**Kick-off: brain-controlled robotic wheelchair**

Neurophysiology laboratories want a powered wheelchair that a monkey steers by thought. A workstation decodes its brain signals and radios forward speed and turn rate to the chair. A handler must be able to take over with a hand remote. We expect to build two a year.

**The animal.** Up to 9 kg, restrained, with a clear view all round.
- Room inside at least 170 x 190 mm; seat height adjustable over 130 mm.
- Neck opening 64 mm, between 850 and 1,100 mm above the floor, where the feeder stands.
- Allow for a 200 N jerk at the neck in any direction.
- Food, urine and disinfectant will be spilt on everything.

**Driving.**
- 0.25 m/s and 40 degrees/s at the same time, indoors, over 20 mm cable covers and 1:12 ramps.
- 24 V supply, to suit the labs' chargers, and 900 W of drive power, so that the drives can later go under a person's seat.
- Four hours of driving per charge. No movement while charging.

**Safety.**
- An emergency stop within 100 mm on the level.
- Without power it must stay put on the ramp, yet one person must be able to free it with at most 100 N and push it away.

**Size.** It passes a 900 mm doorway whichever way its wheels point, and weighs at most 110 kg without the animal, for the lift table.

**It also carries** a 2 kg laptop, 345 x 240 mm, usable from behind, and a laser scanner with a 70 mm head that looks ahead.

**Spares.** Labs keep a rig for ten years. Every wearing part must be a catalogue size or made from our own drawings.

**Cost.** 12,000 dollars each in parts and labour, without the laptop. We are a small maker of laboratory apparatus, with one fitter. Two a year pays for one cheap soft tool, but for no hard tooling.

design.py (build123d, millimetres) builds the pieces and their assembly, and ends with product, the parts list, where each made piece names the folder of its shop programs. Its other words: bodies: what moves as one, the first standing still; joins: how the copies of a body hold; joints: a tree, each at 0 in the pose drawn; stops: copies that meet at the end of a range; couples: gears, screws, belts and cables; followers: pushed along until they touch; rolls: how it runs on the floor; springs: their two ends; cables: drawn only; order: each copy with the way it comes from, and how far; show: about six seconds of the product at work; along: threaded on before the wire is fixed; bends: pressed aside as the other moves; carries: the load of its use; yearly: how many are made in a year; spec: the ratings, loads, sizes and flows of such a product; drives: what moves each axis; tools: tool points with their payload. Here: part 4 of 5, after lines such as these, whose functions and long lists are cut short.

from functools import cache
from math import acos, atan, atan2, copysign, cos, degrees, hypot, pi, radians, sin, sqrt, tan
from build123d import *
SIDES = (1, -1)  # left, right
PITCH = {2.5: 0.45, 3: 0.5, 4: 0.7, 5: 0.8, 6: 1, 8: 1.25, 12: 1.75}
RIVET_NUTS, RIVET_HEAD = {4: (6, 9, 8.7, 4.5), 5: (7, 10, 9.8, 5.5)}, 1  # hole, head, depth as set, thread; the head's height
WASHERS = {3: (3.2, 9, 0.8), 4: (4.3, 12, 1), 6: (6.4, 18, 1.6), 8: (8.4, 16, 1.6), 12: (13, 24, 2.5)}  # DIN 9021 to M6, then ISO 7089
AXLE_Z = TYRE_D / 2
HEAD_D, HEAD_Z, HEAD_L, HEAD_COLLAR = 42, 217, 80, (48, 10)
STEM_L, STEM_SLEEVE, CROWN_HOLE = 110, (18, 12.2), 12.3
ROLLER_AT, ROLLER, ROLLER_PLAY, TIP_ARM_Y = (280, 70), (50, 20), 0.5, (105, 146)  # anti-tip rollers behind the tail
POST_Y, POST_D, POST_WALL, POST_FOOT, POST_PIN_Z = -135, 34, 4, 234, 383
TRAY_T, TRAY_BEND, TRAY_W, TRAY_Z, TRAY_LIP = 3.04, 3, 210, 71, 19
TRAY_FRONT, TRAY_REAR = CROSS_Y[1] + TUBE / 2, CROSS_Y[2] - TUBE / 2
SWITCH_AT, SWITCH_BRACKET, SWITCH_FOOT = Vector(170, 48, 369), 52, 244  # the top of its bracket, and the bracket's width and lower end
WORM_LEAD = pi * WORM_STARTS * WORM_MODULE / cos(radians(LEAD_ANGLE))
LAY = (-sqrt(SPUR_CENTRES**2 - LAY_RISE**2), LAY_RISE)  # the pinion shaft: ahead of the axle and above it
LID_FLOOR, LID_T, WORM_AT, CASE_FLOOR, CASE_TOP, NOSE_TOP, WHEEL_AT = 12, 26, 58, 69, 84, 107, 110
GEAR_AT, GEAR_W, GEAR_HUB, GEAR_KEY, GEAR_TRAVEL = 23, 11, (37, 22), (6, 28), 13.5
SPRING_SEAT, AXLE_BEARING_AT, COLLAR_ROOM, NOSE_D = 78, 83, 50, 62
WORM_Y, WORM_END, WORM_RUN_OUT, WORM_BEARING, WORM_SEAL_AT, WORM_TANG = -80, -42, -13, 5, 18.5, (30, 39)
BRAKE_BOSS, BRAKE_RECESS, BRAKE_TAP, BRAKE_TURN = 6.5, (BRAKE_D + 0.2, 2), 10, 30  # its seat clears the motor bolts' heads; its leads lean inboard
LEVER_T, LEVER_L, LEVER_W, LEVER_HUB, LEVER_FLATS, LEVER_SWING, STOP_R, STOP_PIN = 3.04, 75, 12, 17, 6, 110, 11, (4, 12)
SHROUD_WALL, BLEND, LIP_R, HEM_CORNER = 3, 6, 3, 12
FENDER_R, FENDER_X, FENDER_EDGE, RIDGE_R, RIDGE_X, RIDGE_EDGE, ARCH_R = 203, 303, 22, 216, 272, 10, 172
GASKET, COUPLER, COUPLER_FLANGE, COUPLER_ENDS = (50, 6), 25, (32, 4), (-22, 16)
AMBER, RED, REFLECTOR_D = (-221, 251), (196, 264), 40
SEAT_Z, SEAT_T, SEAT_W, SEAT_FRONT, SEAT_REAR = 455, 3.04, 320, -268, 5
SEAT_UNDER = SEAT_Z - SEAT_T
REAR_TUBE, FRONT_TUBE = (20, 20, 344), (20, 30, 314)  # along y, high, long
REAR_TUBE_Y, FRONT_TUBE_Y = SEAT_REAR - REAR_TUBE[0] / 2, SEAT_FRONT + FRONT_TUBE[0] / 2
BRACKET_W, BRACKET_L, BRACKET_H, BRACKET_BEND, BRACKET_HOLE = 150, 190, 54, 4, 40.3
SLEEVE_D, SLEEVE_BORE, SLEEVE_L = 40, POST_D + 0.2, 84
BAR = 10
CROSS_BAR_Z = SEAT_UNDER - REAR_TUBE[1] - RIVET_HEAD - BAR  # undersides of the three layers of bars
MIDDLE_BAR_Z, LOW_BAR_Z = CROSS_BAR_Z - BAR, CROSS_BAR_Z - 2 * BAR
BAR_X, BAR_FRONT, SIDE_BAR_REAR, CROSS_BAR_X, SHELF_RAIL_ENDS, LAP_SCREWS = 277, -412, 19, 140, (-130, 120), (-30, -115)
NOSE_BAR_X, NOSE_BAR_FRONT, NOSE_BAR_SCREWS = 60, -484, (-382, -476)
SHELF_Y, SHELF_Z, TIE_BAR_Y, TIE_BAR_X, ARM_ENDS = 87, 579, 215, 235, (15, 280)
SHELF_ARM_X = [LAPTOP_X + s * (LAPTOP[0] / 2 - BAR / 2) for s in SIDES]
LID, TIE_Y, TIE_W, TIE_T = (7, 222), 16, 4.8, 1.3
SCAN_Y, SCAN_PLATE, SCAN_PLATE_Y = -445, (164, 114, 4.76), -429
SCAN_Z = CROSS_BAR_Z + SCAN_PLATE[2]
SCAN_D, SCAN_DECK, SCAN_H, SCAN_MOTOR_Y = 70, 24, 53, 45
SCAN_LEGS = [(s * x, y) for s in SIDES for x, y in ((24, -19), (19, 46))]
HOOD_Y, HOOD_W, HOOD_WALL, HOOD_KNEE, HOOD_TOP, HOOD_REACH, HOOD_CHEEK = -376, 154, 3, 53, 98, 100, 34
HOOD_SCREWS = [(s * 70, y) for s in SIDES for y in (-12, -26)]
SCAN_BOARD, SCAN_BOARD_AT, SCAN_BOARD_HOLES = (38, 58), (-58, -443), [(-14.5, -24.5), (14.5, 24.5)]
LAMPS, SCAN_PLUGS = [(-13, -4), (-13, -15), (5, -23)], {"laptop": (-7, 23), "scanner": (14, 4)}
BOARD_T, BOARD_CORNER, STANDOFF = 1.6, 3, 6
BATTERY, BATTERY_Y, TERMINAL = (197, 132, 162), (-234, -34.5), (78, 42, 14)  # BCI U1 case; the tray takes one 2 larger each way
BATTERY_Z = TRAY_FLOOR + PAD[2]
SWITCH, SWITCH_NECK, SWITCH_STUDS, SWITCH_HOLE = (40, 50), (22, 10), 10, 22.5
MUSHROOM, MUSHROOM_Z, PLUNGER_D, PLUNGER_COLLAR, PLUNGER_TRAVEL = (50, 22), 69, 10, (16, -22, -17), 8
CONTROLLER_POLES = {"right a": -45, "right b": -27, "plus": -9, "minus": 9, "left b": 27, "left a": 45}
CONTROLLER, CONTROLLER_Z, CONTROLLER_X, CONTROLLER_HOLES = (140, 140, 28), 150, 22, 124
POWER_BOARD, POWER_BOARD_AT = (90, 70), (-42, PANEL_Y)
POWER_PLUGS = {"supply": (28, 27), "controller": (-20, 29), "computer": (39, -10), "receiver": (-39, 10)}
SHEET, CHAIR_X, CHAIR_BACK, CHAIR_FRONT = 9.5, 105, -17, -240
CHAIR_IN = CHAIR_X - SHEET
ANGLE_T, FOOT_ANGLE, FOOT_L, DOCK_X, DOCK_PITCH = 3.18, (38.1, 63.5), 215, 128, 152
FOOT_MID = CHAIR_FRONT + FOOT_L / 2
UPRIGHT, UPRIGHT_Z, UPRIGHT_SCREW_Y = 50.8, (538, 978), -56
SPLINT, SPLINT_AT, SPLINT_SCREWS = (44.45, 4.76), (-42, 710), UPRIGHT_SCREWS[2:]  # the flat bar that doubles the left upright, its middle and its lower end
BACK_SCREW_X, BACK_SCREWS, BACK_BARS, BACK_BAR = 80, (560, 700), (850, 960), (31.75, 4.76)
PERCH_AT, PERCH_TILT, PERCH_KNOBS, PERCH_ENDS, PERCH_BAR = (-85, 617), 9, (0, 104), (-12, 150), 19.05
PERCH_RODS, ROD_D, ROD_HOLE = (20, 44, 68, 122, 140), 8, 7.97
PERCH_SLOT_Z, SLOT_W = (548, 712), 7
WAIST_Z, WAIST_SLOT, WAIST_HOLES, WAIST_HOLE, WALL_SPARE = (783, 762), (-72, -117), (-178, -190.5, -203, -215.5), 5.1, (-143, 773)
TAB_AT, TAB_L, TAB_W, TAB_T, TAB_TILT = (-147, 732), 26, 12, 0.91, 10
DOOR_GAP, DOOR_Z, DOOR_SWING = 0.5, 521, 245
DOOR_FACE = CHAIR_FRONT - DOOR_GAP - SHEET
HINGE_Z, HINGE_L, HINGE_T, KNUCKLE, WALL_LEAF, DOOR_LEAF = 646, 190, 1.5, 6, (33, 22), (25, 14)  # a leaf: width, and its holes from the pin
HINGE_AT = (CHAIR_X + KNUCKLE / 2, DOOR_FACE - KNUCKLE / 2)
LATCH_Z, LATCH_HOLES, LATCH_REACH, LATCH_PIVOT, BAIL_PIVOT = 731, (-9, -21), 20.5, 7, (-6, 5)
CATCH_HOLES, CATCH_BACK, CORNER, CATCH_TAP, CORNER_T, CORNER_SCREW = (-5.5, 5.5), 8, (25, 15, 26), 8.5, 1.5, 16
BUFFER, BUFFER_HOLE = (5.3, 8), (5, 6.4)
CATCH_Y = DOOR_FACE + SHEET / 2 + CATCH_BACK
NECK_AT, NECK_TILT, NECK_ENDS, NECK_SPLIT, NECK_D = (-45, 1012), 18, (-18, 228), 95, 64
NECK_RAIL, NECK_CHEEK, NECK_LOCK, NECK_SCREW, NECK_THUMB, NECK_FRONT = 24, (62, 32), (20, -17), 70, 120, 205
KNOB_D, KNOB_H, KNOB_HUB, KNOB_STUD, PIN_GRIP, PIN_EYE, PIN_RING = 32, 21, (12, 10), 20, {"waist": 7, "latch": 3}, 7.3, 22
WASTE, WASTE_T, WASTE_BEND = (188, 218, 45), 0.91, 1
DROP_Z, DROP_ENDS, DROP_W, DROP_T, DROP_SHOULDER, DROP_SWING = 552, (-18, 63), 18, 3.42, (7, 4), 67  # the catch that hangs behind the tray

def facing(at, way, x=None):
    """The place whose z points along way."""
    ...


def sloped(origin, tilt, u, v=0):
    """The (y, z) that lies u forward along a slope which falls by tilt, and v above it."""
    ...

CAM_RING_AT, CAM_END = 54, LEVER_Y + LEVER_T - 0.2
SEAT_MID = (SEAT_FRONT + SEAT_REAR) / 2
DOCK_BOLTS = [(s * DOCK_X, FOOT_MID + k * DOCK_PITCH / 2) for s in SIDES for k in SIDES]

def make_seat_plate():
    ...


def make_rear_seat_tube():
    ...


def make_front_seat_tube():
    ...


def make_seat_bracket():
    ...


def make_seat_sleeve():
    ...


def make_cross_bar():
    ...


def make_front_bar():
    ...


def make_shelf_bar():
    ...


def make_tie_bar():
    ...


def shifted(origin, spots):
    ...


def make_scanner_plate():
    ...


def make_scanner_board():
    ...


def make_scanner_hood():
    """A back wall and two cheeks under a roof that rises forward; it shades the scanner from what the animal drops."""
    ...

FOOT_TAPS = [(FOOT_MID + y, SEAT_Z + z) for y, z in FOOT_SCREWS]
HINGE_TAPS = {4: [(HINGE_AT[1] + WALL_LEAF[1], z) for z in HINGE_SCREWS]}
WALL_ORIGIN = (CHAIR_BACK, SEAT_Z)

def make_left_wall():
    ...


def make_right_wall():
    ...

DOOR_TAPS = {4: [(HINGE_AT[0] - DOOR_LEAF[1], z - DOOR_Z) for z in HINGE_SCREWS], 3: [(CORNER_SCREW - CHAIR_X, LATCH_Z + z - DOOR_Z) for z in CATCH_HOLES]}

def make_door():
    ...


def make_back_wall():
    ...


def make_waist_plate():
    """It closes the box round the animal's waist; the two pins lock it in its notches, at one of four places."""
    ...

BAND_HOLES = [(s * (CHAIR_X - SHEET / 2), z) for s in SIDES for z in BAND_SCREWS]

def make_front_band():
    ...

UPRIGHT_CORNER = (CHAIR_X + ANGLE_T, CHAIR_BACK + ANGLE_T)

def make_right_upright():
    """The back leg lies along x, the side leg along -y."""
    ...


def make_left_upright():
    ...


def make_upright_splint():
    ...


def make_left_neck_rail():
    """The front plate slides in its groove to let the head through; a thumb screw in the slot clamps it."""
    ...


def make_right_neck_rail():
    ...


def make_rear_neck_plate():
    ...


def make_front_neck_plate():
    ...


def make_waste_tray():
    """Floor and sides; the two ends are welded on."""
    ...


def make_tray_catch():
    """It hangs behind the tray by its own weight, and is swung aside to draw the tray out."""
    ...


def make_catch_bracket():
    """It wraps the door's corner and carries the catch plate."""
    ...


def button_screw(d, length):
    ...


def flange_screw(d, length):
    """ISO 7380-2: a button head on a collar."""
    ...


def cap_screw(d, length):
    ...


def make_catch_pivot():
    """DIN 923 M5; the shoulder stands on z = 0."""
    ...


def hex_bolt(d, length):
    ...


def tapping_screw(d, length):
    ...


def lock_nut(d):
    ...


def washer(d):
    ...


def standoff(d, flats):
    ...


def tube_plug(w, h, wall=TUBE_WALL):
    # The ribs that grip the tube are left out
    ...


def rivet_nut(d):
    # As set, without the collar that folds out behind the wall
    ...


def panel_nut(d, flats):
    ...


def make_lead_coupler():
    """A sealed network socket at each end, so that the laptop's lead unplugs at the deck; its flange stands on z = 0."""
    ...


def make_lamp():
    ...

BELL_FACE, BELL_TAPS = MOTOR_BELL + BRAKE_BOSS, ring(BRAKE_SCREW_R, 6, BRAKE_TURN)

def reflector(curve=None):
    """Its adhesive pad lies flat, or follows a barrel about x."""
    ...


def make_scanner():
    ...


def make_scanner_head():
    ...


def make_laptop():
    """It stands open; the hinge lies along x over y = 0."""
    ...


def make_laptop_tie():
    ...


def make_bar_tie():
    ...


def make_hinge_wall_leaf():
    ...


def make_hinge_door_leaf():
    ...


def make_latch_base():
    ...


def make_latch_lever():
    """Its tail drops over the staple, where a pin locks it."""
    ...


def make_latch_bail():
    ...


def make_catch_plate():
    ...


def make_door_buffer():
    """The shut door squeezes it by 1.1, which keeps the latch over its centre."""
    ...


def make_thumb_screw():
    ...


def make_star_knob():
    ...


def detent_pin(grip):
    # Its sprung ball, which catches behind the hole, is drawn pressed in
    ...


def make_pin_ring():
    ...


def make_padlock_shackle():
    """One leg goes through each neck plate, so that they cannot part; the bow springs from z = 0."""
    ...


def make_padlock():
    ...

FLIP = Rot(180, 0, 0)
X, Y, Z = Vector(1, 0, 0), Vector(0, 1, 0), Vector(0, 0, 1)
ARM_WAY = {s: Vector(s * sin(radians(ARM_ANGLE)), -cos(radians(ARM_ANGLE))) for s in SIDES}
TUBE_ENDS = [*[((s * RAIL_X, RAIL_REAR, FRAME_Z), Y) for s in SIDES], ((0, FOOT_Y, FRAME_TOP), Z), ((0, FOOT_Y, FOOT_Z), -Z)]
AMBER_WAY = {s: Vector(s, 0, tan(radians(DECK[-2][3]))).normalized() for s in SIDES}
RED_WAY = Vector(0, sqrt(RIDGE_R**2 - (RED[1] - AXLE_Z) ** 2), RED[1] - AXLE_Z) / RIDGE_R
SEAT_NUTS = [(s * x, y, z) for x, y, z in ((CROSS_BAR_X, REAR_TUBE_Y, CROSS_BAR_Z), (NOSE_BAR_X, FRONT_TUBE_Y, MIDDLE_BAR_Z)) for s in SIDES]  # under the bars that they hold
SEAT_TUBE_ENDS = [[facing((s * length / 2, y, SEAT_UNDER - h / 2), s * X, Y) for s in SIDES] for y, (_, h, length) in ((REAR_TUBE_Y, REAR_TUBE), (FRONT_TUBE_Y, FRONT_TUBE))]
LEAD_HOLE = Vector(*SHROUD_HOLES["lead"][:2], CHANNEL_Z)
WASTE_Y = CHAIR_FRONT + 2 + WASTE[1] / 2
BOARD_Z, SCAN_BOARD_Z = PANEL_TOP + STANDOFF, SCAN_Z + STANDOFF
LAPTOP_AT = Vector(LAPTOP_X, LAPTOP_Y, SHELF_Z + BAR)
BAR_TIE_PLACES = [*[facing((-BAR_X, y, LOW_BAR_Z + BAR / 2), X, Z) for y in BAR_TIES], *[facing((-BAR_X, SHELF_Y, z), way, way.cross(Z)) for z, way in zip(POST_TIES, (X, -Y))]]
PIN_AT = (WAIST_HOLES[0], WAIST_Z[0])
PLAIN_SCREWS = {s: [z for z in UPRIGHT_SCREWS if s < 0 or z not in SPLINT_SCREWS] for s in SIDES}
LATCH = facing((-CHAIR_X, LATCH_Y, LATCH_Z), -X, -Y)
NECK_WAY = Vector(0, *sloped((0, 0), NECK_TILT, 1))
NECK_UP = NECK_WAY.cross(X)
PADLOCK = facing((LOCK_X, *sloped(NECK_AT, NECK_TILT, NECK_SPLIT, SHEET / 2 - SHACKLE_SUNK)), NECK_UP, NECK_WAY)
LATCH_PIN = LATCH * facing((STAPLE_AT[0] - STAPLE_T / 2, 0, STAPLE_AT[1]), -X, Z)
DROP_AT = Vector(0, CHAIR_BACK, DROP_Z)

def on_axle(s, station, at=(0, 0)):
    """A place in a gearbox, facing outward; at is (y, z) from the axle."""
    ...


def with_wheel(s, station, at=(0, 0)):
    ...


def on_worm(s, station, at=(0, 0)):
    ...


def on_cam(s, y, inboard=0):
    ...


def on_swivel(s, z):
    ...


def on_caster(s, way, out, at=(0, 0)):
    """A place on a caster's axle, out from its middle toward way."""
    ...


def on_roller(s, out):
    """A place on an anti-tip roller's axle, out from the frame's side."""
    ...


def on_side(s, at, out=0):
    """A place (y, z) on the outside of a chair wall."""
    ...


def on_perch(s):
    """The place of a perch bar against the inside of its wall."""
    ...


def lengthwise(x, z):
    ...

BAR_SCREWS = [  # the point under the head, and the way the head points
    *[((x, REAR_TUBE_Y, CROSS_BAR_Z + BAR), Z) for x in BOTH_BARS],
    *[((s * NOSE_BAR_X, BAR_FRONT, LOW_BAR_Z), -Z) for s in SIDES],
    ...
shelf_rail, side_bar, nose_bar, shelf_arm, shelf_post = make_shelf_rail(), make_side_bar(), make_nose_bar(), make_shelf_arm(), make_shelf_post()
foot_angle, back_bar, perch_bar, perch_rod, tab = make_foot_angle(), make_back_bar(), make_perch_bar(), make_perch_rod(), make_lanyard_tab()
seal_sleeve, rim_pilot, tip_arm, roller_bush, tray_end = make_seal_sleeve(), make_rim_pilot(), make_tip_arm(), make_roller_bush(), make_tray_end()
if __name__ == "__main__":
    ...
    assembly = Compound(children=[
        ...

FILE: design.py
        *[facing(Vector(s * RED[0], 0, AXLE_Z) + RED_WAY * RIDGE_R, RED_WAY, X) * reflector(RIDGE_R) for s in SIDES],  # Red reflector
        Pos(LEAD_HOLE) * make_lead_coupler(),  # Lead coupler-1
        Pos(LEAD_HOLE - SHROUD_WALL * Z) * FLIP * panel_nut(COUPLER, 30),  # Coupler nut-1

        Pos(0, SEAT_MID, SEAT_UNDER) * make_seat_plate(),  # Seat plate-1
        facing((0, REAR_TUBE_Y, SEAT_UNDER - REAR_TUBE[1] / 2), X, Y) * make_rear_seat_tube(),  # Rear seat tube-1
        facing((0, FRONT_TUBE_Y, SEAT_UNDER - FRONT_TUBE[1] / 2), X, Y) * make_front_seat_tube(),  # Front seat tube-1
        Pos(0, POST_Y, SEAT_UNDER - BRACKET_H) * make_seat_bracket(),  # Seat bracket-1
        Pos(0, POST_Y, SEAT_UNDER - SLEEVE_L) * make_seat_sleeve(),  # Seat sleeve-1
        facing((0, POST_Y + SLEEVE_D / 2, POST_PIN_Z), Y, X) * hex_bolt(8, 55),  # Seat bolt-1
        facing((0, POST_Y - SLEEVE_D / 2, POST_PIN_Z), -Y, X) * lock_nut(8),  # Seat nut-1
        *[place * tube_plug(*REAR_TUBE[:2]) for place in SEAT_TUBE_ENDS[0]],  # Rear tube plug
        *[place * tube_plug(*FRONT_TUBE[:2]) for place in SEAT_TUBE_ENDS[1]],  # Front tube plug
        *[Pos(x, y, z + BAR + RIVET_HEAD) * FLIP * rivet_nut(4) for x, y, z in SEAT_NUTS],  # Seat rivet nut
        *[Pos(at) * FLIP * button_screw(4, 20) for at in SEAT_NUTS],  # Seat tube screw
        Pos(0, REAR_TUBE_Y, CROSS_BAR_Z) * make_cross_bar(),  # Cross bar-1
        *[lengthwise(s * BAR_X, MIDDLE_BAR_Z) * shelf_rail for s in SIDES],  # Shelf rail
        *[lengthwise(s * BAR_X, LOW_BAR_Z) * side_bar for s in SIDES],  # Side bar
        *[lengthwise(s * NOSE_BAR_X, MIDDLE_BAR_Z) * nose_bar for s in SIDES],  # Nose bar
        Pos(0, BAR_FRONT, LOW_BAR_Z) * make_front_bar(),  # Front bar-1
        *[Pos(s * BAR_X, SHELF_Y, CROSS_BAR_Z) * shelf_post for s in SIDES],  # Shelf post
        Pos(0, SHELF_Y, SHELF_Z - BAR) * make_shelf_bar(),  # Shelf bar-1
        Pos(0, TIE_BAR_Y, SHELF_Z - BAR) * make_tie_bar(),  # Tie bar-1
        *[lengthwise(x, SHELF_Z) * shelf_arm for x in SHELF_ARM_X],  # Shelf arm
        *[facing(at, way) * button_screw(4, 16) for at, way in BAR_SCREWS],  # Bar screw
        Pos(LAPTOP_AT) * make_laptop(),  # Laptop-1
        Pos(LAPTOP_AT + TIE_Y * Y) * make_laptop_tie(),  # Laptop tie-1
        *[place * make_bar_tie() for place in BAR_TIE_PLACES],  # Bar tie

        Pos(0, SCAN_PLATE_Y, CROSS_BAR_Z) * make_scanner_plate(),  # Scanner plate-1
        *[Pos(s * NOSE_BAR_X, y, MIDDLE_BAR_Z) * FLIP * button_screw(4, 14) for s in SIDES for y in NOSE_BAR_SCREWS],  # Scanner plate screw
        Pos(0, SCAN_Y, SCAN_Z) * make_scanner(),  # Scanner-1
        Pos(0, SCAN_Y, SCAN_Z + SCAN_DECK) * make_scanner_head(),  # Scanner head-1
        *[Pos(x, SCAN_Y + y, CROSS_BAR_Z) * FLIP * button_screw(3, 12) for x, y in SCAN_LEGS],  # Scanner screw
        *[Pos(x, y, SCAN_Z) * standoff(3, 5.5) for x, y in shifted(SCAN_BOARD_AT, SCAN_BOARD_HOLES)],  # Scanner board standoff
        Pos(*SCAN_BOARD_AT, SCAN_BOARD_Z) * make_scanner_board(),  # Scanner board-1
        *[Pos(x, y, SCAN_BOARD_Z + BOARD_T) * button_screw(3, 5) for x, y in shifted(SCAN_BOARD_AT, SCAN_BOARD_HOLES)],  # Scanner board screw
        *[Pos(x, y, SCAN_BOARD_Z + BOARD_T) * make_lamp() for x, y in shifted(SCAN_BOARD_AT, LAMPS)],  # Green lamp
        Pos(0, HOOD_Y, SCAN_Z) * make_scanner_hood(),  # Scanner hood-1
        *[Pos(x, HOOD_Y + y, CROSS_BAR_Z) * FLIP * tapping_screw(2.9, 13) for x, y in HOOD_SCREWS],  # Hood screw

        facing((CHAIR_IN, *WALL_ORIGIN), X, Y) * make_left_wall(),  # Left wall-1
        facing((-CHAIR_X, *WALL_ORIGIN), X, Y) * make_right_wall(),  # Right wall-1
        facing((0, CHAIR_BACK, sum(UPRIGHT_Z) / 2), -Y, X) * make_back_wall(),  # Back wall-1
        facing((0, CHAIR_FRONT, SEAT_Z), -Y, X) * make_front_band(),  # Front band-1
        *[facing((x, CHAIR_FRONT - SHEET, SEAT_Z + z), -Y) * button_screw(4, 20) for x, z in BAND_HOLES],  # Band screw
        *[facing((s * CHAIR_X, FOOT_MID, SEAT_Z), -s * Y, s * X) * foot_angle for s in SIDES],  # Foot angle
        *[on_side(s, at, ANGLE_T) * flange_screw(4, 12) for s in SIDES for at in FOOT_TAPS],  # Foot screw
        *[Pos(x, y, SEAT_Z + ANGLE_T) * cap_screw(6, 16) for x, y in DOCK_BOLTS],  # Dock bolt
        *[Pos(x, y, SEAT_UNDER) * FLIP * lock_nut(6) for x, y in DOCK_BOLTS],  # Dock nut
        Pos(*UPRIGHT_CORNER, UPRIGHT_Z[0]) * make_left_upright(),  # Left upright-1
        Pos(-UPRIGHT_CORNER[0], UPRIGHT_CORNER[1], UPRIGHT_Z[0]) * make_right_upright(),  # Right upright-1
        *[on_side(s, (UPRIGHT_SCREW_Y, z), ANGLE_T) * flange_screw(4, 12) for s in SIDES for z in PLAIN_SCREWS[s]],  # Upright screw
        facing((UPRIGHT_CORNER[0], *SPLINT_AT), X, Y) * make_upright_splint(),  # Upright splint-1
        *[on_side(1, (UPRIGHT_SCREW_Y, z), ANGLE_T + SPLINT[1]) * flange_screw(4, 16) for z in SPLINT_SCREWS],  # Splint screw
        *[facing((s * BACK_SCREW_X, UPRIGHT_CORNER[1], z), Y) * flange_screw(4, 12) for s in SIDES for z in BACK_SCREWS],  # Back screw
        *[facing((0, UPRIGHT_CORNER[1], z), Y, X) * back_bar for z in BACK_BARS],  # Back bar
        *[facing((s * BACK_SCREW_X, UPRIGHT_CORNER[1] + BACK_BAR[1], z), Y) * flange_screw(4, 16) for s in SIDES for z in BACK_BARS],  # Back bar screw
        facing((CHAIR_IN, *NECK_AT), -X, NECK_WAY) * make_left_neck_rail(),  # Left neck rail-1
        facing((-CHAIR_IN, *NECK_AT), X, -NECK_WAY) * make_right_neck_rail(),  # Right neck rail-1
        facing((0, *sloped(NECK_AT, NECK_TILT, NECK_SPLIT, -SHEET / 2)), NECK_UP, X) * make_rear_neck_plate(),  # Rear neck plate-1
        facing((0, *sloped(NECK_AT, NECK_TILT, NECK_SPLIT, -SHEET / 2)), NECK_UP, -X) * make_front_neck_plate(),  # Front neck plate-1
        *[on_side(s, sloped(NECK_AT, NECK_TILT, NECK_SCREW), -SHEET) * button_screw(4, 20) for s in SIDES],  # Neck plate screw
        *[on_side(s, sloped(NECK_AT, NECK_TILT, NECK_THUMB), -SHEET) * washer(4) for s in SIDES],  # Thumb washer
        *[on_side(s, sloped(NECK_AT, NECK_TILT, NECK_THUMB), WASHERS[4][2] - SHEET) * make_thumb_screw() for s in SIDES],  # Neck thumb screw
        *[on_side(s, NECK_AT) * button_screw(4, 30) for s in SIDES],  # Neck pivot screw
        *[on_side(s, sloped(NECK_AT, NECK_TILT, *NECK_LOCK)) * washer(4) for s in SIDES],  # Neck washer
        *[on_side(s, sloped(NECK_AT, NECK_TILT, *NECK_LOCK), WASHERS[4][2]) * button_screw(4, 20) for s in SIDES],  # Neck lock screw
        PADLOCK * make_padlock_shackle(),  # Padlock shackle-1
        PADLOCK * make_padlock(),  # Padlock-1
        Pos(0, 0, WAIST_Z[0] - SHEET / 2) * make_waist_plate(),  # Waist plate-1
        *[on_perch(s) * perch_bar for s in SIDES],  # Perch bar
        *[facing((0, *sloped(PERCH_AT, PERCH_TILT, u)), X) * perch_rod for u in PERCH_RODS],  # Perch rod
        *[on_side(s, sloped(PERCH_AT, PERCH_TILT, u)) * washer(6) for s in SIDES for u in PERCH_KNOBS],  # Knob washer
        *[on_side(s, sloped(PERCH_AT, PERCH_TILT, u), WASHERS[6][2]) * make_star_knob() for s in SIDES for u in PERCH_KNOBS],  # Perch knob
        Pos(0, WASTE_Y, SEAT_Z) * make_waste_tray(),  # Waste tray-1
        *[facing((0, WASTE_Y + s * WASTE[1] / 2, SEAT_Z), s * Y, -s * X) * tray_end for s in SIDES],  # Tray end
        facing(DROP_AT + (DROP_SHOULDER[1] - DROP_T) / 2 * Y, Y, -Z) * make_tray_catch(),  # Tray catch-1
        facing(DROP_AT, Y, X) * make_catch_pivot(),  # Catch pivot-1
        *[on_side(s, TAB_AT) * Rot(0, 0, -s * TAB_TILT) * tab for s in SIDES],  # Lanyard tab
        *[on_side(s, TAB_AT, TAB_T) * washer(4) for s in SIDES],  # Tab washer
        *[on_side(s, TAB_AT, TAB_T + WASHERS[4][2]) * button_screw(4, 10) for s in SIDES],  # Tab screw
        *[on_side(s, PIN_AT) * detent_pin(PIN_GRIP["waist"]) for s in SIDES],  # Waist pin
        *[on_side(s, PIN_AT, PIN_EYE) * Pos(PIN_RING / 2 - 0.95, 0) * make_pin_ring() for s in SIDES],  # Pin ring

        facing((0, CHAIR_FRONT - DOOR_GAP, DOOR_Z), -Y, X) * make_door(),  # Door-1
        Pos(*HINGE_AT, HINGE_Z) * make_hinge_wall_leaf(),  # Hinge wall leaf-1
        facing((*HINGE_AT, HINGE_Z), -Z, -Y) * make_hinge_door_leaf(),  # Hinge door leaf-1
        *[on_side(1, at, HINGE_T) * button_screw(4, 10) for at in HINGE_TAPS[4]],  # Wall hinge screw
        *[facing((x, DOOR_FACE - HINGE_T, DOOR_Z + z), -Y) * button_screw(4, 10) for x, z in DOOR_TAPS[4]],  # Door hinge screw

        Pos(-CHAIR_X - CORNER_T, DOOR_FACE - CORNER_T, LATCH_Z) * make_catch_bracket(),  # Catch bracket-1
        *[facing((x, DOOR_FACE - CORNER_T, DOOR_Z + z), -Y) * button_screw(3, 10) for x, z in DOOR_TAPS[3]],  # Bracket screw
        facing((-CHAIR_X - CORNER_T, CATCH_Y, LATCH_Z), -X, -Y) * make_catch_plate(),  # Catch plate-1
        *[on_side(-1, (CATCH_Y - CATCH_BACK, LATCH_Z + z), CORNER_T + 1) * button_screw(3, 10) for z in CATCH_HOLES],  # Catch screw
        facing((SHEET / 2 - CHAIR_X, CHAIR_FRONT + BUFFER_HOLE[1], LATCH_Z), -Y) * make_door_buffer(),  # Door buffer-1
        LATCH * make_latch_base(),  # Latch base-1
        LATCH * make_latch_lever(),  # Latch lever-1
        LATCH * make_latch_bail(),  # Latch bail-1
        *[LATCH * Pos(x, 0, 1) * button_screw(3, 10) for x in LATCH_HOLES],  # Latch screw
        LATCH_PIN * detent_pin(PIN_GRIP["latch"]),  # Latch pin-1
    ])


# ================================================================ pieces
def made(material, finish, *names, **more):
    return {name: {"folder": name.lower().replace(" ", "_"), "material": material, "finish": finish, **more} for name in names}


def standard(size, *names, **more):
    return {name: {"bought": size, **more} for name in names}


def unit(sold_as, material, finish, grams, **more):
    return {"bought": sold_as, "material": material, "finish": finish, "grams": grams, **more}


def thread(d, start, end, at=(0, 0), male=False, pitch=None):
    return {"male": male, "d": d, "pitch": pitch or PITCH[d], "from": [*at, start], "to": [*at, end]}


STEEL, STRONG_STEEL, ALUMINIUM, BLACK, BLACK_ANODISED = "mild steel S235", "structural steel S355", "aluminium 6061-T6", "black paint", "#1a1a1a anodised"
MOTOR_NAME = "brushed DC motor 24 V 450 W, 3000 rpm, 92 mm, with a keyed second shaft end"
BRAKE_NAME = "spring-applied brake 2 N m, 24 V, bore 10, 76 x 37, flange, 15 W, with a hand release lever of at least 2:1, varistor and keyed plug"
SCANNER_NAME = "360 degree laser scanner with its motor, 5 V 2 W"
SWITCH_NAME = "emergency battery disconnect switch 48 V 125 A, push to break, pull to reset, sealed"
COUPLING_NAME = "bonded rubber coupling 30 x 26.5 with slotted steel hubs, for wheelchair motors"
LOCK_NAME = "padlock 38 with a long removable shackle of 6 mm"
HINGE_NAME = "continuous hinge, leaves 33 and 25 x 1.5, 190 long, stainless"
LATCH_NAME = "toggle latch 60 x 28 with a padlock staple, strip bail, zinc steel, 500 N"
PIN_NAME = "detent pin 5 x 7 with ring, stainless"
PIECES = {
    **made(STEEL, BLACK, "Frame rail", "Caster arm", "Head tube", "Cross tube", "Seat beam", "Seat post", "Drive plate", "Tip arm", "Battery tray", "Battery stop", "Switch bracket", "Footrest post", "Footrest socket", "Footrest gusset", "Shroud post"),
    **made(STEEL, BLACK, "Seat plate", "Rear seat tube", "Front seat tube", "Seat bracket", "Seat sleeve"),
    **made(STRONG_STEEL, BLACK, "Caster fork"),
    **made(STRONG_STEEL, "zinc steel", "Crown spacer", "Freewheel lever"),
    **made(STEEL, "zinc steel", "Stem spacer", "Hub spacer", "Fork spacer", "Rim pilot", "Roller bush"),
    **made(ALUMINIUM, BLACK_ANODISED, "Left gear case", "Right gear case", "Left gear lid", "Right gear lid", "Worm housing", "Wheel hub"),
    **made("alloy steel 42CrMo4", "blackened steel", "Axle", "Seal sleeve", "Freewheel shaft"),
    **made("case-hardening steel 16MnCr5", "blackened steel", "Axle gear", "Pinion shaft"),
    **made("spring steel", "blackened steel", "Freewheel spring"),
    **made(ALUMINIUM, "aluminium", "Wheel rim", "Foot angle", "Front band", "Left upright", "Right upright", "Upright splint", "Back bar", "Perch bar", "Catch bracket"),
    **made("acetal (POM)", "black plastic", "Caster rim"),
    **made("ABS", "#10143c paint", "Shroud"),
    **made(STRONG_STEEL, BLACK, "Cross bar", "Shelf rail", "Side bar", "Nose bar", "Front bar", "Shelf post", "Shelf bar", "Tie bar", "Shelf arm"),
    **made(ALUMINIUM, BLACK_ANODISED, "Scanner plate"),
    **made(ALUMINIUM, "aluminium", "Electronics panel"),
    **made("PA12", "black plastic", "Scanner hood"),
    **made("FR4", "green plastic", "Power board"),
    **made("FR4", "black plastic", "Scanner board"),
    **made("PC", "clear", "Left wall", "Right wall", "Back wall", "Door", "Left neck rail", "Right neck rail", "Rear neck plate", "Front neck plate", "Waist plate"),
    **made("stainless steel 304", "stainless steel", "Perch rod", "Waste tray", "Tray end", "Tray catch", "Lanyard tab"),

    **standard("ISO7380 M2.5x5", "Computer screw"),
    **standard("ISO7380 M3x5", "Power board screw", "Scanner board screw"),
    **standard("ISO7380 M3x6", "Lever screw", "Charge screw"),
    **standard("ISO7380 M3x10", "Bracket screw", "Catch screw", "Latch screw", finish="stainless steel"),
    **standard("ISO7380 M3x12", "Scanner screw"),
    **standard("ISO7380 M4x8", "Controller screw"),
    **standard("ISO7380 M4x10", "Tab screw", "Wall hinge screw", "Door hinge screw", finish="stainless steel"),
    **standard("ISO7380 M4x14", "Scanner plate screw"),
    **standard("ISO7380 M4x16", "Bar screw"),
    **standard("ISO7380 M4x20", "Seat tube screw"),
    **standard("ISO7380 M4x20", "Band screw", "Neck plate screw", "Neck lock screw", finish="stainless steel"),
    **standard("ISO7380 M4x30", "Neck pivot screw", finish="stainless steel"),
    **standard("ISO7380 M5x16", "Fuse screw", "Panel screw"),
    **standard("ISO7380 M5x20", "Rim screw", finish="stainless steel"),
    **standard("ISO7380 M5x20", "Caster rim screw"),
    **standard("ISO7380 M6x12", "Shroud screw"),
    **standard("ISO7380 M8x40", "Roller bolt"),
    **standard("ISO10642 M8x50", "Drive bolt"),
    **standard("ISO4762 M4x45", "Brake screw"),
    **standard("ISO4762 M5x20", "Housing screw"),
    **standard("ISO4762 M5x30", "Lid screw"),
    **standard("ISO4762 M6x16", "Dock bolt", finish="stainless steel"),
    **standard("ISO4762 M6x150", "Motor bolt"),
    **standard("ISO4017 M8x55", "Seat bolt"),
    **standard("TAPPING 2.9x13", "Hood screw"),
    **standard("ISO7040 M5", "Caster rim nut"),
    **standard("ISO7040 M6", "Dock nut"),
    **standard("ISO7040 M8", "Caster nut", "Seat nut", "Roller nut"),
    **standard("ISO7040 M12", "Wheel nut", "Stem nut"),
    **standard("ISO7089 M8", "Roller washer"),
    **standard("ISO7089 M12", "Wheel washer"),
    **standard("ISO2338 4x12", "Lever stop"),
    **standard("ISO2338 5x16", "Lid dowel"),
    **standard("ORING 5.5x1.5", "Freewheel seal"),
    **standard("LED 5", "Green lamp", finish="#20ff70 plastic"),
    **standard("BEARING 6204", "Axle bearing inner", "Axle bearing outer"),
    **standard("BEARING 6002", "Tail bearing inner", "Tail bearing outer", "Worm bearing inner", "Worm bearing outer"),
    **standard("BEARING 6001", "Pinion bearing inner", "Pinion bearing outer"),
    **standard("BEARING 6201", "Swivel bearing inner", "Swivel bearing outer"),
    **standard("BEARING 608", "Caster bearing inner", "Caster bearing outer"),

    "Caster bolt": unit("hexagon bolt ISO 4014 M8 x 100", "zinc steel", "zinc steel", 44, threads=[thread(8, -78, -100, male=True)]),
    **{name: unit(f"flanged button head screw ISO 7380-2 M4 x {length}", material, finish, 0.7 + 0.08 * length, threads=[thread(4, 0, -length, male=True)]) for name, length, material, finish in (
        ("Upright screw", 12, "stainless steel 304", "stainless steel"),
        ("Back screw", 12, "stainless steel 304", "stainless steel"),
        ("Back bar screw", 16, "stainless steel 304", "stainless steel"),
        ("Splint screw", 16, "stainless steel 304", "stainless steel"),
        ("Foot screw", 12, "brass", "brass"),
    )},
    "Stem bolt": unit("hexagon bolt ISO 4014 M12 x 110, class 10.9", "steel", "blackened steel", 111, threads=[thread(12, 30 - STEM_L, -STEM_L, male=True)]),
    "Hub washer": unit("hardened support washer DIN 988 S 17 x 24 x 1.5", "spring steel", "blackened steel", 2.6),
    "Lever washer": unit("large washer DIN 9021 M3", "zinc steel", "zinc steel", 0.4),
    "Shroud washer": unit("large washer DIN 9021 M6", "steel", "blackened steel", 2.8),
    "Knob washer": unit("large washer DIN 9021 M6", "stainless steel 304", "stainless steel", 2.8),
    **{name: unit("large washer DIN 9021 M4", "stainless steel 304", "stainless steel", 0.8) for name in ("Tab washer", "Neck washer", "Thumb washer")},
    "Freewheel finger": unit("hardened dowel pin 4 m6 x 24, steel, ISO 8734", "hardened steel, 60 HRC", "ground steel", 2.4),
    "Gear key": unit("parallel key DIN6885 A 6 x 6 x 28, steel C45", "steel C45", "bright steel", 7.5),
    "Hub key": unit("parallel key DIN6885 A 5 x 5 x 32, steel C45", "steel C45", "bright steel", 6.1),
    "Worm wheel key": unit("parallel key DIN6885 A 5 x 5 x 18, steel C45", "steel C45", "bright steel", 3.3),
    "Brake key": unit("parallel key DIN6885 A 3 x 3 x 10, steel C45", "steel C45", "bright steel", 0.7),
    "Brake circlip": unit("shaft circlip DIN 471 10 x 1, groove 9.6 x 1.1", "spring steel", "blackened spring steel", 0.3, flexible=True),
    "Gear circlip": unit("shaft circlip DIN 471 20 x 1.2, groove 19 x 1.3", "spring steel", "blackened spring steel", 1.3, flexible=True),
    "Worm wheel circlip": unit("shaft circlip DIN 471 15 x 1, groove 14.3 x 1.1", "spring steel", "blackened spring steel", 0.7, flexible=True),
    "Worm circlip": unit("shaft circlip DIN 471 15 x 1, groove 14.3 x 1.1", "spring steel", "blackened spring steel", 0.7, flexible=True),
    "Housing circlip": unit("bore circlip DIN 472 32 x 1.2, groove 33.7 x 1.3", "spring steel", "blackened spring steel", 2.2, flexible=True),
    "Axle seal": unit("rotary shaft seal 30 x 40 x 7, type A, nbr", "rubber", "black rubber", 8),
    "Worm seal": unit("rotary shaft seal 14 x 28 x 7, type A, nbr", "rubber", "black rubber", 6.5),
    "Worm needle bearing": unit("drawn cup needle bearing HK 0810, 8 x 12 x 10", "steel", "steel", 3),
    "Worm": unit("worm of a matched set 8:1, 35 centres, 5 starts left hand, case hardened 60 HRC and ground, ends ground to our own drawing", "case-hardening steel 16MnCr5", "bright steel", 103),
    "Worm wheel": unit("throated worm wheel of a matched set 8:1, 35 centres, 40 teeth, CuSn12, bore 15 with keyway", "phosphor bronze", "bronze", 272),
    "Coupling": unit(COUPLING_NAME, "rubber", "black rubber", 7),
    "Coupling hub": unit(COUPLING_NAME, "steel", "zinc steel", 45),
    "Tip roller": unit("anti-tip wheel 50 x 20, plain bore 12", "PA6", "black plastic", 40),
    "Motor": unit(MOTOR_NAME, "steel", BLACK, 2000),
    "Motor bell": unit(MOTOR_NAME, "aluminium", BLACK, 540, threads=[thread(4, BELL_FACE, BELL_FACE - BRAKE_TAP, at) for at in BELL_TAPS]),
    "Motor rotor": unit(MOTOR_NAME, "steel", "steel", 1920),
    "Brake": unit(BRAKE_NAME, "steel", BLACK, 783),
    "Brake disc": unit(BRAKE_NAME, "steel hub, aluminium disc with linings", "black linings", 53),
    "Drive tyre": unit("foam-filled wheelchair tyre 305 x 88 for a 5 inch split rim", "rubber", "#66645a rubber", 2900),
    "Caster tyre": unit("foam-filled ribbed caster tyre 200 x 66", "rubber", "#66645a rubber", 850),
    "Battery": unit("sealed lead-acid battery U1 with a folding handle, 12 V 36 Ah", "ABS", "#202020 plastic", 11400),
    "Battery strap": unit("webbing strap 25 mm with cam buckle", "fabric", "black fabric", 55),
    "Battery pad": unit("self-adhesive rubber pad 160 x 120 x 3, EPDM", "rubber", "black rubber", 70),
    "Fuse holder": unit("covered maxi blade fuse holder 58 V with an 80 A fuse", "PA6", "black plastic", 60),
    "Fuse block": unit("two-way blade fuse block 32 V with fuses of 10 A and 3 A", "PA6", "black plastic", 35),
    "Rail tie": unit("black cable tie 4.8 x 200, 220 N", "pa66", "black plastic", 1.5),
    "Motor tie": unit("black cable tie 4.8 x 370, 220 N", "pa66", "black plastic", 2.5),
    "Bar tie": unit("black cable tie 2.5 x 100, 80 N", "pa66", "black plastic", 0.3),
    "Controller": unit("two-channel brushed motor controller 24 V, 2 x 150 A, RS-232, pulse and inhibit inputs, two low-side brake outputs of 1 A, separate logic supply", "aluminium", BLACK_ANODISED, 900, threads=[thread(4, 0, 6, (a * CONTROLLER_HOLES / 2, b * CONTROLLER_HOLES / 2)) for a in SIDES for b in SIDES]),
    "Charge socket": unit("XLR panel socket, 3 poles, D size, 16 A", "zinc", "black paint", 25),
    "Computer": unit("Raspberry Pi 2 model B with radio dongle, 5 V 4 W", "FR4", "green plastic", 48),
    "Receiver": unit("2.4 GHz remote control receiver, 5 V 0.2 W", "ABS", "black plastic", 9),
    "Computer standoff": unit("male-female hexagon standoff M2.5 x 6 + 6, 5 across flats, brass", "brass", "brass", 1.1, threads=[thread(2.5, -0.7, -6, male=True), thread(2.5, STANDOFF, 1.5)]),
    **{name: unit("male-female hexagon standoff M3 x 6 + 6, 5.5 across flats, brass", "brass", "brass", 1.4, threads=[thread(3, -0.75, -6, male=True), thread(3, STANDOFF, 1.5)]) for name in ("Power board standoff", "Scanner board standoff")},
    "Amber reflector": unit("self-adhesive reflector 40 mm, amber", "acrylic", "#d8620a plastic", 8),
    "Red reflector": unit("self-adhesive reflector 40 mm, red", "acrylic", "#b01414 plastic", 8),
    "Tube plug": unit("ribbed plug for square tube 30 x 30 x 3", "HDPE", "black plastic", 4.5),
    "Socket plug": unit("ribbed plug for square tube 25 x 25 x 2", "HDPE", "black plastic", 3.4),
    "Rear tube plug": unit("ribbed plug for square tube 20 x 20 x 3", "HDPE", "black plastic", 2.1),
    "Front tube plug": unit("ribbed plug for tube 30 x 20 x 3", "HDPE", "black plastic", 3.2),
    **{name: unit(f"steel rivet nut M{d} with a flat head, as set in a 3 mm wall", "zinc steel", "zinc steel", grams, threads=[thread(d, RIVET_NUTS[d][3] - RIVET_NUTS[d][2], -RIVET_NUTS[d][2])]) for name, d, grams in (("Frame rivet nut", 5, 2), ("Seat rivet nut", 4, 1.4))},
    "Lead coupler": unit("RJ45 bulkhead coupler M25, IP67, with its sealing ring", "PA6", "black plastic", 22, threads=[thread(COUPLER, 0, COUPLER_ENDS[0], male=True, pitch=1.5)]),
    "Coupler nut": unit("panel nut M25 x 1.5", "PA6", "black plastic", 2, threads=[thread(COUPLER, 0, 5, pitch=1.5)]),
    "Disconnect": unit(SWITCH_NAME, "PA6", "#e0b000 plastic", 260, threads=[thread(SWITCH_NECK[0], SWITCH_NECK[1], -TRAY_T, male=True, pitch=1.5)]),
    "Disconnect plunger": unit(SWITCH_NAME, "stainless steel 303", "stainless steel", 62, threads=[thread(8, MUSHROOM_Z, MUSHROOM_Z + 12, male=True)]),
    "Disconnect knob": unit("red mushroom knob 50, M8", "PA6", "#c0281e plastic", 28, threads=[thread(8, 0, 15)]),
    "Disconnect nut": unit("panel nut M22 x 1.5", "brass", "nickel", 10, threads=[thread(SWITCH_NECK[0], 0, 5, pitch=1.5)]),
    "Switch gasket": unit("self-adhesive closed-cell foam gasket 36 x 50 x 6", "foam", "black rubber", 1),
    "Laptop": unit("laptop computer, 14 inch, with its own battery", "ABS", "#141414 plastic", 2000),
    "Laptop tie": unit("cable tie 4.8 x 800, nylon, 220 N", "pa66", "natural white nylon", 5),
    "Scanner": unit(SCANNER_NAME, "ABS", "black plastic", 120, threads=[thread(3, 0, 8, at) for at in SCAN_LEGS]),
    "Scanner head": unit(SCANNER_NAME, "ABS", "black plastic", 70),
    "Perch knob": unit("star knob 32, M6x20 stud, DIN 6336", "pa6, glass-filled", "black plastic", 16, threads=[thread(6, 0, -KNOB_STUD, male=True)]),
    "Neck thumb screw": unit("knurled thumb screw M4 x 16, with collar, head 16 x 9.5", "stainless steel 303", "stainless steel", 9, threads=[thread(4, 0, -16, male=True)]),
    "Door buffer": unit("push-in rubber buffer for a 5 mm hole, 8 long", "rubber", "black rubber", 0.2),
    "Waist pin": unit(PIN_NAME, "stainless steel 304", "stainless steel", 4),
    "Pin ring": unit(PIN_NAME, "stainless steel 304", "stainless steel", 0.9),
    "Latch pin": unit("detent pin 5 x 3 with eye, stainless", "stainless steel 304", "stainless steel", 3),
    "Padlock shackle": unit(LOCK_NAME, "steel", "chrome", 53),
    "Padlock": unit(LOCK_NAME, "aluminium", "#1f7a34 anodised", 95),
    "Catch pivot": unit("shouldered pan head screw DIN 923 M5 x 4, stainless", "stainless steel 303", "stainless steel", 4, threads=[thread(5, 0, -7, male=True)]),
    "Hinge wall leaf": unit(HINGE_NAME, "stainless steel 304", "stainless steel", 94),
    "Hinge door leaf": unit(HINGE_NAME, "stainless steel 304", "stainless steel", 65),
    "Latch base": unit(LATCH_NAME, "zinc steel", "zinc steel", 7),
    "Latch lever": unit(LATCH_NAME, "zinc steel", "zinc steel", 8),
    "Latch bail": unit(LATCH_NAME, "zinc steel", "zinc steel", 2.6),
    "Catch plate": unit("catch plate for toggle latch 60, 20 wide, zinc steel, 600 N", "zinc steel", "zinc steel", 2.5),
}


# ================================================================ bodies, joints and order
HAND = {1: "left", -1: "right"}
PERCH_RANGE = [round(PERCH_SLOT_Z[0] - sloped(PERCH_AT, PERCH_TILT, PERCH_KNOBS[1])[1], 1), PERCH_SLOT_Z[1] - PERCH_AT[1]]


def copies(name, count, after=0):
    return [f"{name}-{after + k + 1}" for k in range(count)]


def of_side(s, name, count=1):
    """The copies on one side; the left side's are numbered first."""
    return copies(name, count, 0 if s > 0 else count)


def own(s, name):
    return of_side(s, name)[0]


def each(s, *names):
    return [own(s, name) for name in names]


def rings(name, number):
    return [f"{name} bearing inner-{number}", f"{name} bearing outer-{number}"]


def pair_of(s):
    return (1, 2) if s > 0 else (3, 4)


def xyz(point):
    point = point.position if isinstance(point, Location) else Vector(point)
    return [round(v, 3) + 0 for v in point]


def put(names, way=None, travel=30, **more):
    step = {"put": [names] if isinstance(names, str) else list(names), **more}
    return step if way is None else {**step, "from": xyz(way), "travel": travel}


def built(name, steps, *how, **more):
    """Steps that build a group aside and then put it in."""
    return [{"group": name, "steps": steps}, put("@" + name, *how, **more)]


def hinge(name, on, moves, at, axis, **more):
    return {"name": name, "type": "hinge", "on": on, "moves": moves, "at": xyz(at), "axis": xyz(axis), **more}


def slide(*words, **more):
    return {**hinge(*words, **more), "type": "slide"}


def side_bodies(s):
    h = HAND[s]
    return {
        f"{h} wheel": [*each(s, "Axle", "Gear key", "Gear circlip", "Freewheel spring", "Axle bearing inner", "Tail bearing inner", "Seal sleeve", "Hub washer", "Hub key", "Wheel hub", "Wheel rim", "Drive tyre", "Wheel washer", "Wheel nut"), *of_side(s, "Rim screw", 4)],
        f"{h} gear": each(s, "Axle gear"),
        f"{h} pinion": [*each(s, "Pinion shaft", "Worm wheel", "Worm wheel key", "Worm wheel circlip"), *of_side(s, "Pinion bearing inner", 2)],
        f"{h} worm": [*each(s, "Worm", "Worm circlip", "Worm bearing inner", "Coupling", "Motor rotor", "Brake key", "Brake disc", "Brake circlip"), *of_side(s, "Coupling hub", 2)],
        f"{h} lever": each(s, "Freewheel shaft", "Freewheel finger", "Freewheel seal", "Freewheel lever", "Lever washer", "Lever screw"),
        f"{h} fork": [*each(s, "Caster fork", "Stem bolt", "Crown spacer", "Stem spacer", "Stem nut", "Hub spacer", "Caster bolt", "Caster nut"), *[c for name in ("Swivel bearing inner", "Caster bearing inner", "Fork spacer") for c in of_side(s, name, 2)]],
        f"{h} roller": each(s, "Tip roller"),
        f"{h} waist pin": each(s, "Waist pin", "Pin ring"),
        f"{h} caster": [*each(s, "Caster tyre", "Rim pilot"), *of_side(s, "Caster rim", 2), *of_side(s, "Caster bearing outer", 2), *of_side(s, "Caster rim screw", 4), *of_side(s, "Caster rim nut", 4)],
    }


def side_joints(s):
    h = HAND[s]
    return [
        hinge(f"{h} wheel", "frame", f"{h} wheel", on_axle(s, AXLE_BEARING_AT), X),
        slide(f"{h} gear slide", f"{h} wheel", f"{h} gear", on_axle(s, GEAR_AT), s * X, range=[0, GEAR_TRAVEL + 0.1]),
        hinge(f"{h} pinion", "frame", f"{h} pinion", on_axle(s, WORM_AT, LAY), X),
        hinge(f"{h} worm", "frame", f"{h} worm", on_worm(s, WORM_BEARING), Y),
        # The seal's drag keeps the lever in drive; in freewheel it is the spring that holds it, past centre
        hinge(f"{h} freewheel", "frame", f"{h} lever", on_cam(s, CAM_RING_AT), s * Y, range=[0, LEVER_SWING], holds_by=[own(s, "Freewheel seal"), f"{h.title()} gear lid-1"]),
        hinge(f"{h} swivel", "frame", f"{h} fork", on_swivel(s, HEAD_Z), Z),
        hinge(f"{h} caster", f"{h} fork", f"{h} caster", on_caster(s, s, 0), X),
        hinge(f"{h} roller", "frame", f"{h} roller", on_roller(s, -ROLLER_PLAY - ROLLER[1] / 2), X),
        slide(f"{h} waist pin", "frame", f"{h} waist pin", on_side(s, PIN_AT), s * X, range=[0, 16], loose=True),
    ]


def side_joins(s):
    case, lid = (f"{HAND[s].title()} {name}-1" for name in ("gear case", "gear lid"))
    rail = own(s, "Frame rail")
    welds = [[rail, other] for other in (*copies("Cross tube", 3), "Seat beam-1", *each(s, "Caster arm", "Drive plate", "Tip arm"), *of_side(s, "Shroud post", 2))]
    welds += [each(s, "Caster arm", "Head tube")]
    presses = [[case, c] for c in (*each(s, "Worm needle bearing", "Axle seal"), *of_side(s, "Lid dowel", 2))]
    presses += [[lid, own(s, "Lever stop")]]
    presses += [each(s, "Axle", name) for name in ("Axle bearing inner", "Tail bearing inner")]
    presses += [each(s, "Worm", "Worm bearing inner"), each(s, "Worm housing", "Worm seal"), each(s, "Freewheel shaft", "Freewheel finger")]
    for n in pair_of(s):
        presses += [[own(s, "Pinion shaft"), f"Pinion bearing inner-{n}"]]
        presses += [[own(s, "Head tube"), f"Swivel bearing outer-{n}"], [f"Caster rim-{n}", f"Caster bearing outer-{n}"]]
    return [
        *[[*pair, "weld"] for pair in welds],  # MIG fillets
        *[[*pair, "press"] for pair in presses],
        *[["Shroud-1", reflector, "glue"] for reflector in each(s, "Amber reflector", "Red reflector")],
        *[[nut, rail, "crimp"] for nut in copies("Frame rivet nut", 2, 4 if s > 0 else 6)],
        [own(s, "Seat rivet nut"), "Rear seat tube-1", "crimp"],
        [copies("Seat rivet nut", 2, 2)[s < 0], "Front seat tube-1", "crimp"],
        *[[own(s, f"{end} tube plug"), f"{end} seat tube-1", "press"] for end in ("Rear", "Front")],
        [*each(s, "Motor tie", "Motor"), "tie"],
        [own(s, "Battery strap"), own(s, "Battery"), "tie"],
        [own(s, "Battery strap"), "Battery tray-1", "tie"],
        ["Laptop tie-1", own(s, "Shelf arm"), "tie"],
        [own(s, "Battery pad"), "Battery tray-1", "glue"],
        [own(s, "Tray end"), "Waste tray-1", "weld"],  # TIG, watertight all round
        *[[rod, own(s, "Perch bar"), "press"] for rod in copies("Perch rod", 5)],
    ]


FRAME_ORDER = [
    put("Frame rail-1"),
    put([*copies("Cross tube", 3), "Seat beam-1"], -X),
    put("Frame rail-2", -X),
    *[step for s in SIDES for step in (put(own(s, "Caster arm"), ARM_WAY[s]), put(own(s, "Head tube"), ARM_WAY[s], 50), put(own(s, "Drive plate"), -Z, 40), put(own(s, "Tip arm"), s * X))],
    *built("battery tray", [put("Battery tray-1"), put(copies("Battery stop", 3), Z)], -Z, 40),
    put(["Seat post-1", *copies("Shroud post", 4)], Z, 45),
    put("Switch bracket-1", X),
    put("Footrest post-1", -Y),
    put("Footrest socket-1", -Y),
    put("Footrest gusset-1", Z - Y),
    *[put(f"Tube plug-{k + 1}", way) for k, (_, way) in enumerate(TUBE_ENDS)],
    put("Socket plug-1", -Y),
    put(copies("Frame rivet nut", 4), -Z),
    put(copies("Frame rivet nut", 4, 4), Z),
    put(["Disconnect-1", "Disconnect plunger-1"], -Z, 90),
    put("Disconnect nut-1", Z, 85),
    *[put(own(s, name), way * s * X, 45) for s in SIDES for name, way in (("Roller bush", -1), ("Tip roller", -1), ("Roller washer", -1), ("Roller bolt", -1), ("Roller nut", 1))],
]


def gearbox_order(s):
    """Each ball bearing is pressed on its shaft by the inner ring, and then slips into its seat."""
    h, out, n, (first, second) = HAND[s], s * X, (3 - s) // 2, pair_of(s)
    worm_unit = [
        put(own(s, "Worm housing")),
        *built(f"{h} worm shaft", [put(own(s, "Worm")), put(rings("Worm", n), -Y, 40), put(own(s, "Worm circlip"), -Y)], Y, 45),
        put(own(s, "Housing circlip"), Y, 65),
        put(own(s, "Worm seal"), -Y, 45),
    ]
    pinion_unit = [
        put(own(s, "Pinion shaft")),
        put(own(s, "Worm wheel key"), s * Y),
        put(own(s, "Worm wheel"), out, 40),
        put(own(s, "Worm wheel circlip"), out),
        put(rings("Pinion", first), -out),
        put(rings("Pinion", second), out),
    ]
    keyway = (with_wheel(s, 0) * Pos(1, 0)).position - on_axle(s, 0).position
    axle_unit = [
        put(own(s, "Axle")),
        put(rings("Axle", n), out, 100),
        put(own(s, "Freewheel spring"), -out, 80),
        put(own(s, "Gear key"), keyway),
        put(own(s, "Axle gear"), -out, 60),
        put(own(s, "Gear circlip"), -out),
        put(rings("Tail", n), -out),
    ]
    cam_unit = [put(own(s, "Freewheel shaft")), put(own(s, "Freewheel finger"), Z), put(own(s, "Freewheel seal"), Y)]
    lid_unit = [
        put(f"{h.title()} gear lid-1"),
        put(own(s, "Lever stop"), Y),
        *built(f"{h} freewheel shaft", cam_unit, path=[xyz(-20 * Y), xyz(30 * out)]),
        put(own(s, "Freewheel lever"), Y),
        put(own(s, "Lever washer"), Y),
        put(own(s, "Lever screw"), Y),
    ]
    gearbox = [
        put(f"{h.title()} gear case-1"),
        put(own(s, "Worm needle bearing"), -Y, 80),
        put(own(s, "Axle seal"), out),
        put(of_side(s, "Lid dowel", 2), -out),
        *built(f"{h} pinion unit", pinion_unit, -out, 60),
        *built(f"{h} axle unit", axle_unit, -out, 180),
        put(own(s, "Seal sleeve"), out, 85),
        *built(f"{h} lid unit", lid_unit, -out, 40),
        put(of_side(s, "Lid screw", 4), -out, 40),
        *built(f"{h} worm unit", worm_unit, -Y, 80, lead=-WORM_LEAD, at=xyz(on_worm(s, 0))),  # screwed into the wheel's throat
        put(of_side(s, "Housing screw", 4), -Y, 55),
        put([own(s, "Coupling"), *of_side(s, "Coupling hub", 2)], -Y, 35),
        put(each(s, "Motor", "Motor bell", "Motor rotor"), -Y),
        put(of_side(s, "Motor bolt", 2), -Y, 160),
        put(own(s, "Brake key"), Z),
        put(each(s, "Brake", "Brake disc"), -Y),
        put(of_side(s, "Brake screw", 3), -Y, 50),
        put(own(s, "Brake circlip"), -Y),
    ]
    wheel = [put(own(s, "Wheel hub")), put(own(s, "Drive tyre"), out, 90), put(own(s, "Wheel rim"), out, 60), put(of_side(s, "Rim screw", 4), out, 50)]
    return [
        *built(f"{h} gearmotor", gearbox, out, 60),
        put(of_side(s, "Drive bolt", 4), -out, 55),
        put(own(s, "Hub washer"), out, 75),
        put(own(s, "Hub key"), keyway),
        *built(f"{h} drive wheel", wheel, out, 90),
        put(own(s, "Wheel washer"), out, 45),
        put(own(s, "Wheel nut"), out, 45),
    ]


def caster_order(s):
    h, out, (first, second) = HAND[s], s * X, pair_of(s)
    wheel = [
        put(f"Caster rim-{first}"),
        put(own(s, "Rim pilot"), -X),
        put(own(s, "Caster tyre"), -X, 60),
        put(f"Caster rim-{second}", -X, 40),
        put(of_side(s, "Caster rim screw", 4), out, 40),
        put(of_side(s, "Caster rim nut", 4), -out),
        put(rings("Caster", first), X),
        put(own(s, "Hub spacer"), -X, 50),
        put(rings("Caster", second), -X),
    ]
    fork = [
        put(own(s, "Caster fork")),
        put(own(s, "Stem bolt"), -Z, 120),
        put(own(s, "Crown spacer"), Z, 110),
        *built(f"{h} caster wheel", wheel, -Z, 130),
        put(of_side(s, "Fork spacer", 2), -Z, 20),
        put(own(s, "Caster bolt"), out, 105),
        put(own(s, "Caster nut"), -out),
    ]
    return [
        put(rings("Swivel", first), -Z),
        put(own(s, "Stem spacer"), Z, 80),
        put(rings("Swivel", second), Z),
        *built(f"{h} caster unit", fork, -Z, 110),
        put(own(s, "Stem nut"), Z),
    ]


ELECTRICS_ORDER = [
    put("Controller-1", Z, 200),
    put(copies("Controller screw", 4), Y),
    put("Charge socket-1", Y),
    put(copies("Charge screw", 2), Y),
    put("Switch gasket-1", Z, 85),
    put(["Fuse holder-1", "Fuse block-1"], -Z),
    put(copies("Fuse screw", 4), -Z),
    put("Electronics panel-1", Z),
    put([*copies("Panel screw", 4), *copies("Computer standoff", 4), *copies("Power board standoff", 4), "Receiver-1"], Z),
    put(["Computer-1", "Power board-1"], Z),
    put([*copies("Computer screw", 4), *copies("Power board screw", 4)], Z),
    put([*copies("Rail tie", 2), *copies("Motor tie", 2)], in_place="tied"),
    put(copies("Battery pad", 2), Z, 320),
    put(copies("Battery", 2), Z, 320),
    put(copies("Battery strap", 2), in_place="tied"),
    *built("shroud", [
        put("Shroud-1"),
        *[put(own(s, "Amber reflector"), AMBER_WAY[s]) for s in SIDES],
        put(copies("Red reflector", 2), RED_WAY),
        put("Lead coupler-1", Z),
        put("Coupler nut-1", -Z),
    ], Z, 280),
    put(copies("Shroud washer", 4), Z),
    put(copies("Shroud screw", 4), Z),
    put("Disconnect knob-1", Z),
]
SEAT_ORDER = [
    put("Seat plate-1"),
    put(["Seat sleeve-1", "Rear seat tube-1", "Front seat tube-1"], -Z),
    put("Seat bracket-1", -Z, 100),
    *[put(each(s, "Rear tube plug", "Front tube plug"), s * X) for s in SIDES],
    put(copies("Seat rivet nut", 4), -Z),
    put(["Cross bar-1", *copies("Nose bar", 2)], -Z),
    put(copies("Seat tube screw", 4), -Z),
    put(copies("Shelf rail", 2), -Z),
    put(copies("Bar screw", 2), Z),
    *built("scanner", [
        put("Scanner plate-1"),
        put(["Scanner-1", "Scanner head-1"], Z),
        put(copies("Scanner screw", 4), -Z),
        put(copies("Scanner board standoff", 2), Z),
        *built("scanner board", [put("Scanner board-1"), put(copies("Green lamp", 3), Z)], Z),
        put(copies("Scanner board screw", 2), Z),
        put("Scanner hood-1", Z, 70),
        put(copies("Hood screw", 4), -Z),
    ], Z),
    put(copies("Scanner plate screw", 4), -Z),
    put(copies("Side bar", 2), -Z),
    put("Front bar-1", -Z),
    put(copies("Shelf post", 2), Z),
    put(copies("Bar screw", 8, 2), -Z),
    put(copies("Bar screw", 2, 10), -Y),
    put("Shelf bar-1", Z),
    put(copies("Bar screw", 2, 12), Z),
    put(copies("Shelf arm", 2), Z),
    put("Tie bar-1", -Z),
    put(copies("Bar screw", 4, 14), -Z),
]
CHAIR_ORDER = [
    put("Back wall-1"),
    put(["Left upright-1", "Right upright-1"], Y),
    put([*copies("Back screw", 4), *copies("Back bar", 2)], Y),
    put(copies("Back bar screw", 4), Y),
    put(["Left wall-1", "Right wall-1"], -Y, 60),
    put("Front band-1", -Y),
    put(copies("Band screw", 4), -Y),
    *built("perch", [put("Perch bar-1"), put(copies("Perch rod", 5), -X), put("Perch bar-2", -X)], -Y, 200),
    *built("neck plate", [
        put("Left neck rail-1"),
        put("Rear neck plate-1", -X),
        put("Right neck rail-1", -X),
        *[put(own(s, "Neck plate screw"), s * X) for s in SIDES],
    ], Z, 80),
    *[step for s in SIDES for step in (
        put([*each(s, "Foot angle", "Lanyard tab", "Neck pivot screw", "Neck washer"), *copies("Upright screw", len(PLAIN_SCREWS[s]), len(PLAIN_SCREWS[1]) * (s < 0)), *of_side(s, "Knob washer", 2)], s * X, 35),
        put([*each(s, "Tab washer", "Neck lock screw"), *of_side(s, "Foot screw", 5), *of_side(s, "Perch knob", 2)], s * X),
        put(own(s, "Tab screw"), s * X),
    )],
    put("Upright splint-1", X),
    put(copies("Splint screw", 4), X),
    put("Waist plate-1", -Y, 175),
    *[put(each(s, "Waist pin", "Pin ring"), s * X) for s in SIDES],
    put("Front neck plate-1", NECK_WAY, 140),
    *[put(own(s, name), s * X) for s in SIDES for name in ("Thumb washer", "Neck thumb screw")],
    put("Padlock shackle-1", NECK_UP, 110),
    put("Padlock-1", -NECK_UP, 20),
    put("Door buffer-1", -Y),
    *built("door", [
        put("Door-1"),
        put(["Hinge wall leaf-1", "Hinge door leaf-1"], X - Y),
        put(copies("Door hinge screw", 4), -Y),
        put("Catch bracket-1", -X - Y),
        put(copies("Bracket screw", 2), -Y),
        put("Catch plate-1", -X),
        put(copies("Catch screw", 2), -X),
    ], -Y, 50),
    put(copies("Wall hinge screw", 4), X),
    put(["Latch base-1", "Latch lever-1", "Latch bail-1"], path=[xyz(-4 * Y), xyz(-30 * X)]),
    put(copies("Latch screw", 2), -X, aside={"Latch lever-1": xyz(-45 * X)}),
    put("Latch pin-1", Y, 20),
]


# ================================================================ cables
def lead(d, finish, start, leaves, *between, end, arrives, to="frame"):
    """A cable from the frame; between its ends it runs through each point toward the next."""
    points = [Vector(p) for p in (start, *between, end)]
    ways = [leaves, *[after - before for before, after in zip(points, points[2:])], arrives]
    bodies = [*["frame"] * (len(points) - 1), to]
    return {"d": d, "finish": finish, "through": [[body, xyz(p), xyz(Vector(way).normalized())] for body, p, way in zip(bodies, points, ways)]}


def pole(name):
    return Vector(CONTROLLER_X + CONTROLLER_POLES[name], TRAY_REAR - TRAY_T - 13, CONTROLLER_Z + CONTROLLER[1] / 2 + 5)


def terminal(number, s):
    return Vector(s * TERMINAL[0], BATTERY_Y[number] + SIDES[number] * TERMINAL[1], BATTERY_Z + BATTERY[2] + TERMINAL[2])


def stud(s):
    """Where a lug leaves a stud of the disconnect; the left one is the battery's."""
    return SWITCH_AT + (s * SWITCH_STUDS, 4, -TRAY_T - SWITCH[1] - 7)


def signal(z):
    """A pin of the controller's signal socket."""
    return Vector(CONTROLLER_X + 61, TRAY_REAR - TRAY_T - 14, CONTROLLER_Z + z)


def plug(name, pin=0):
    if name in SCAN_PLUGS:
        return Vector(*shifted(SCAN_BOARD_AT, [SCAN_PLUGS[name]])[0], SCAN_BOARD_Z + BOARD_T)
    return Vector(*shifted(POWER_BOARD_AT, [POWER_PLUGS[name]])[0], BOARD_Z + BOARD_T) + pin * X
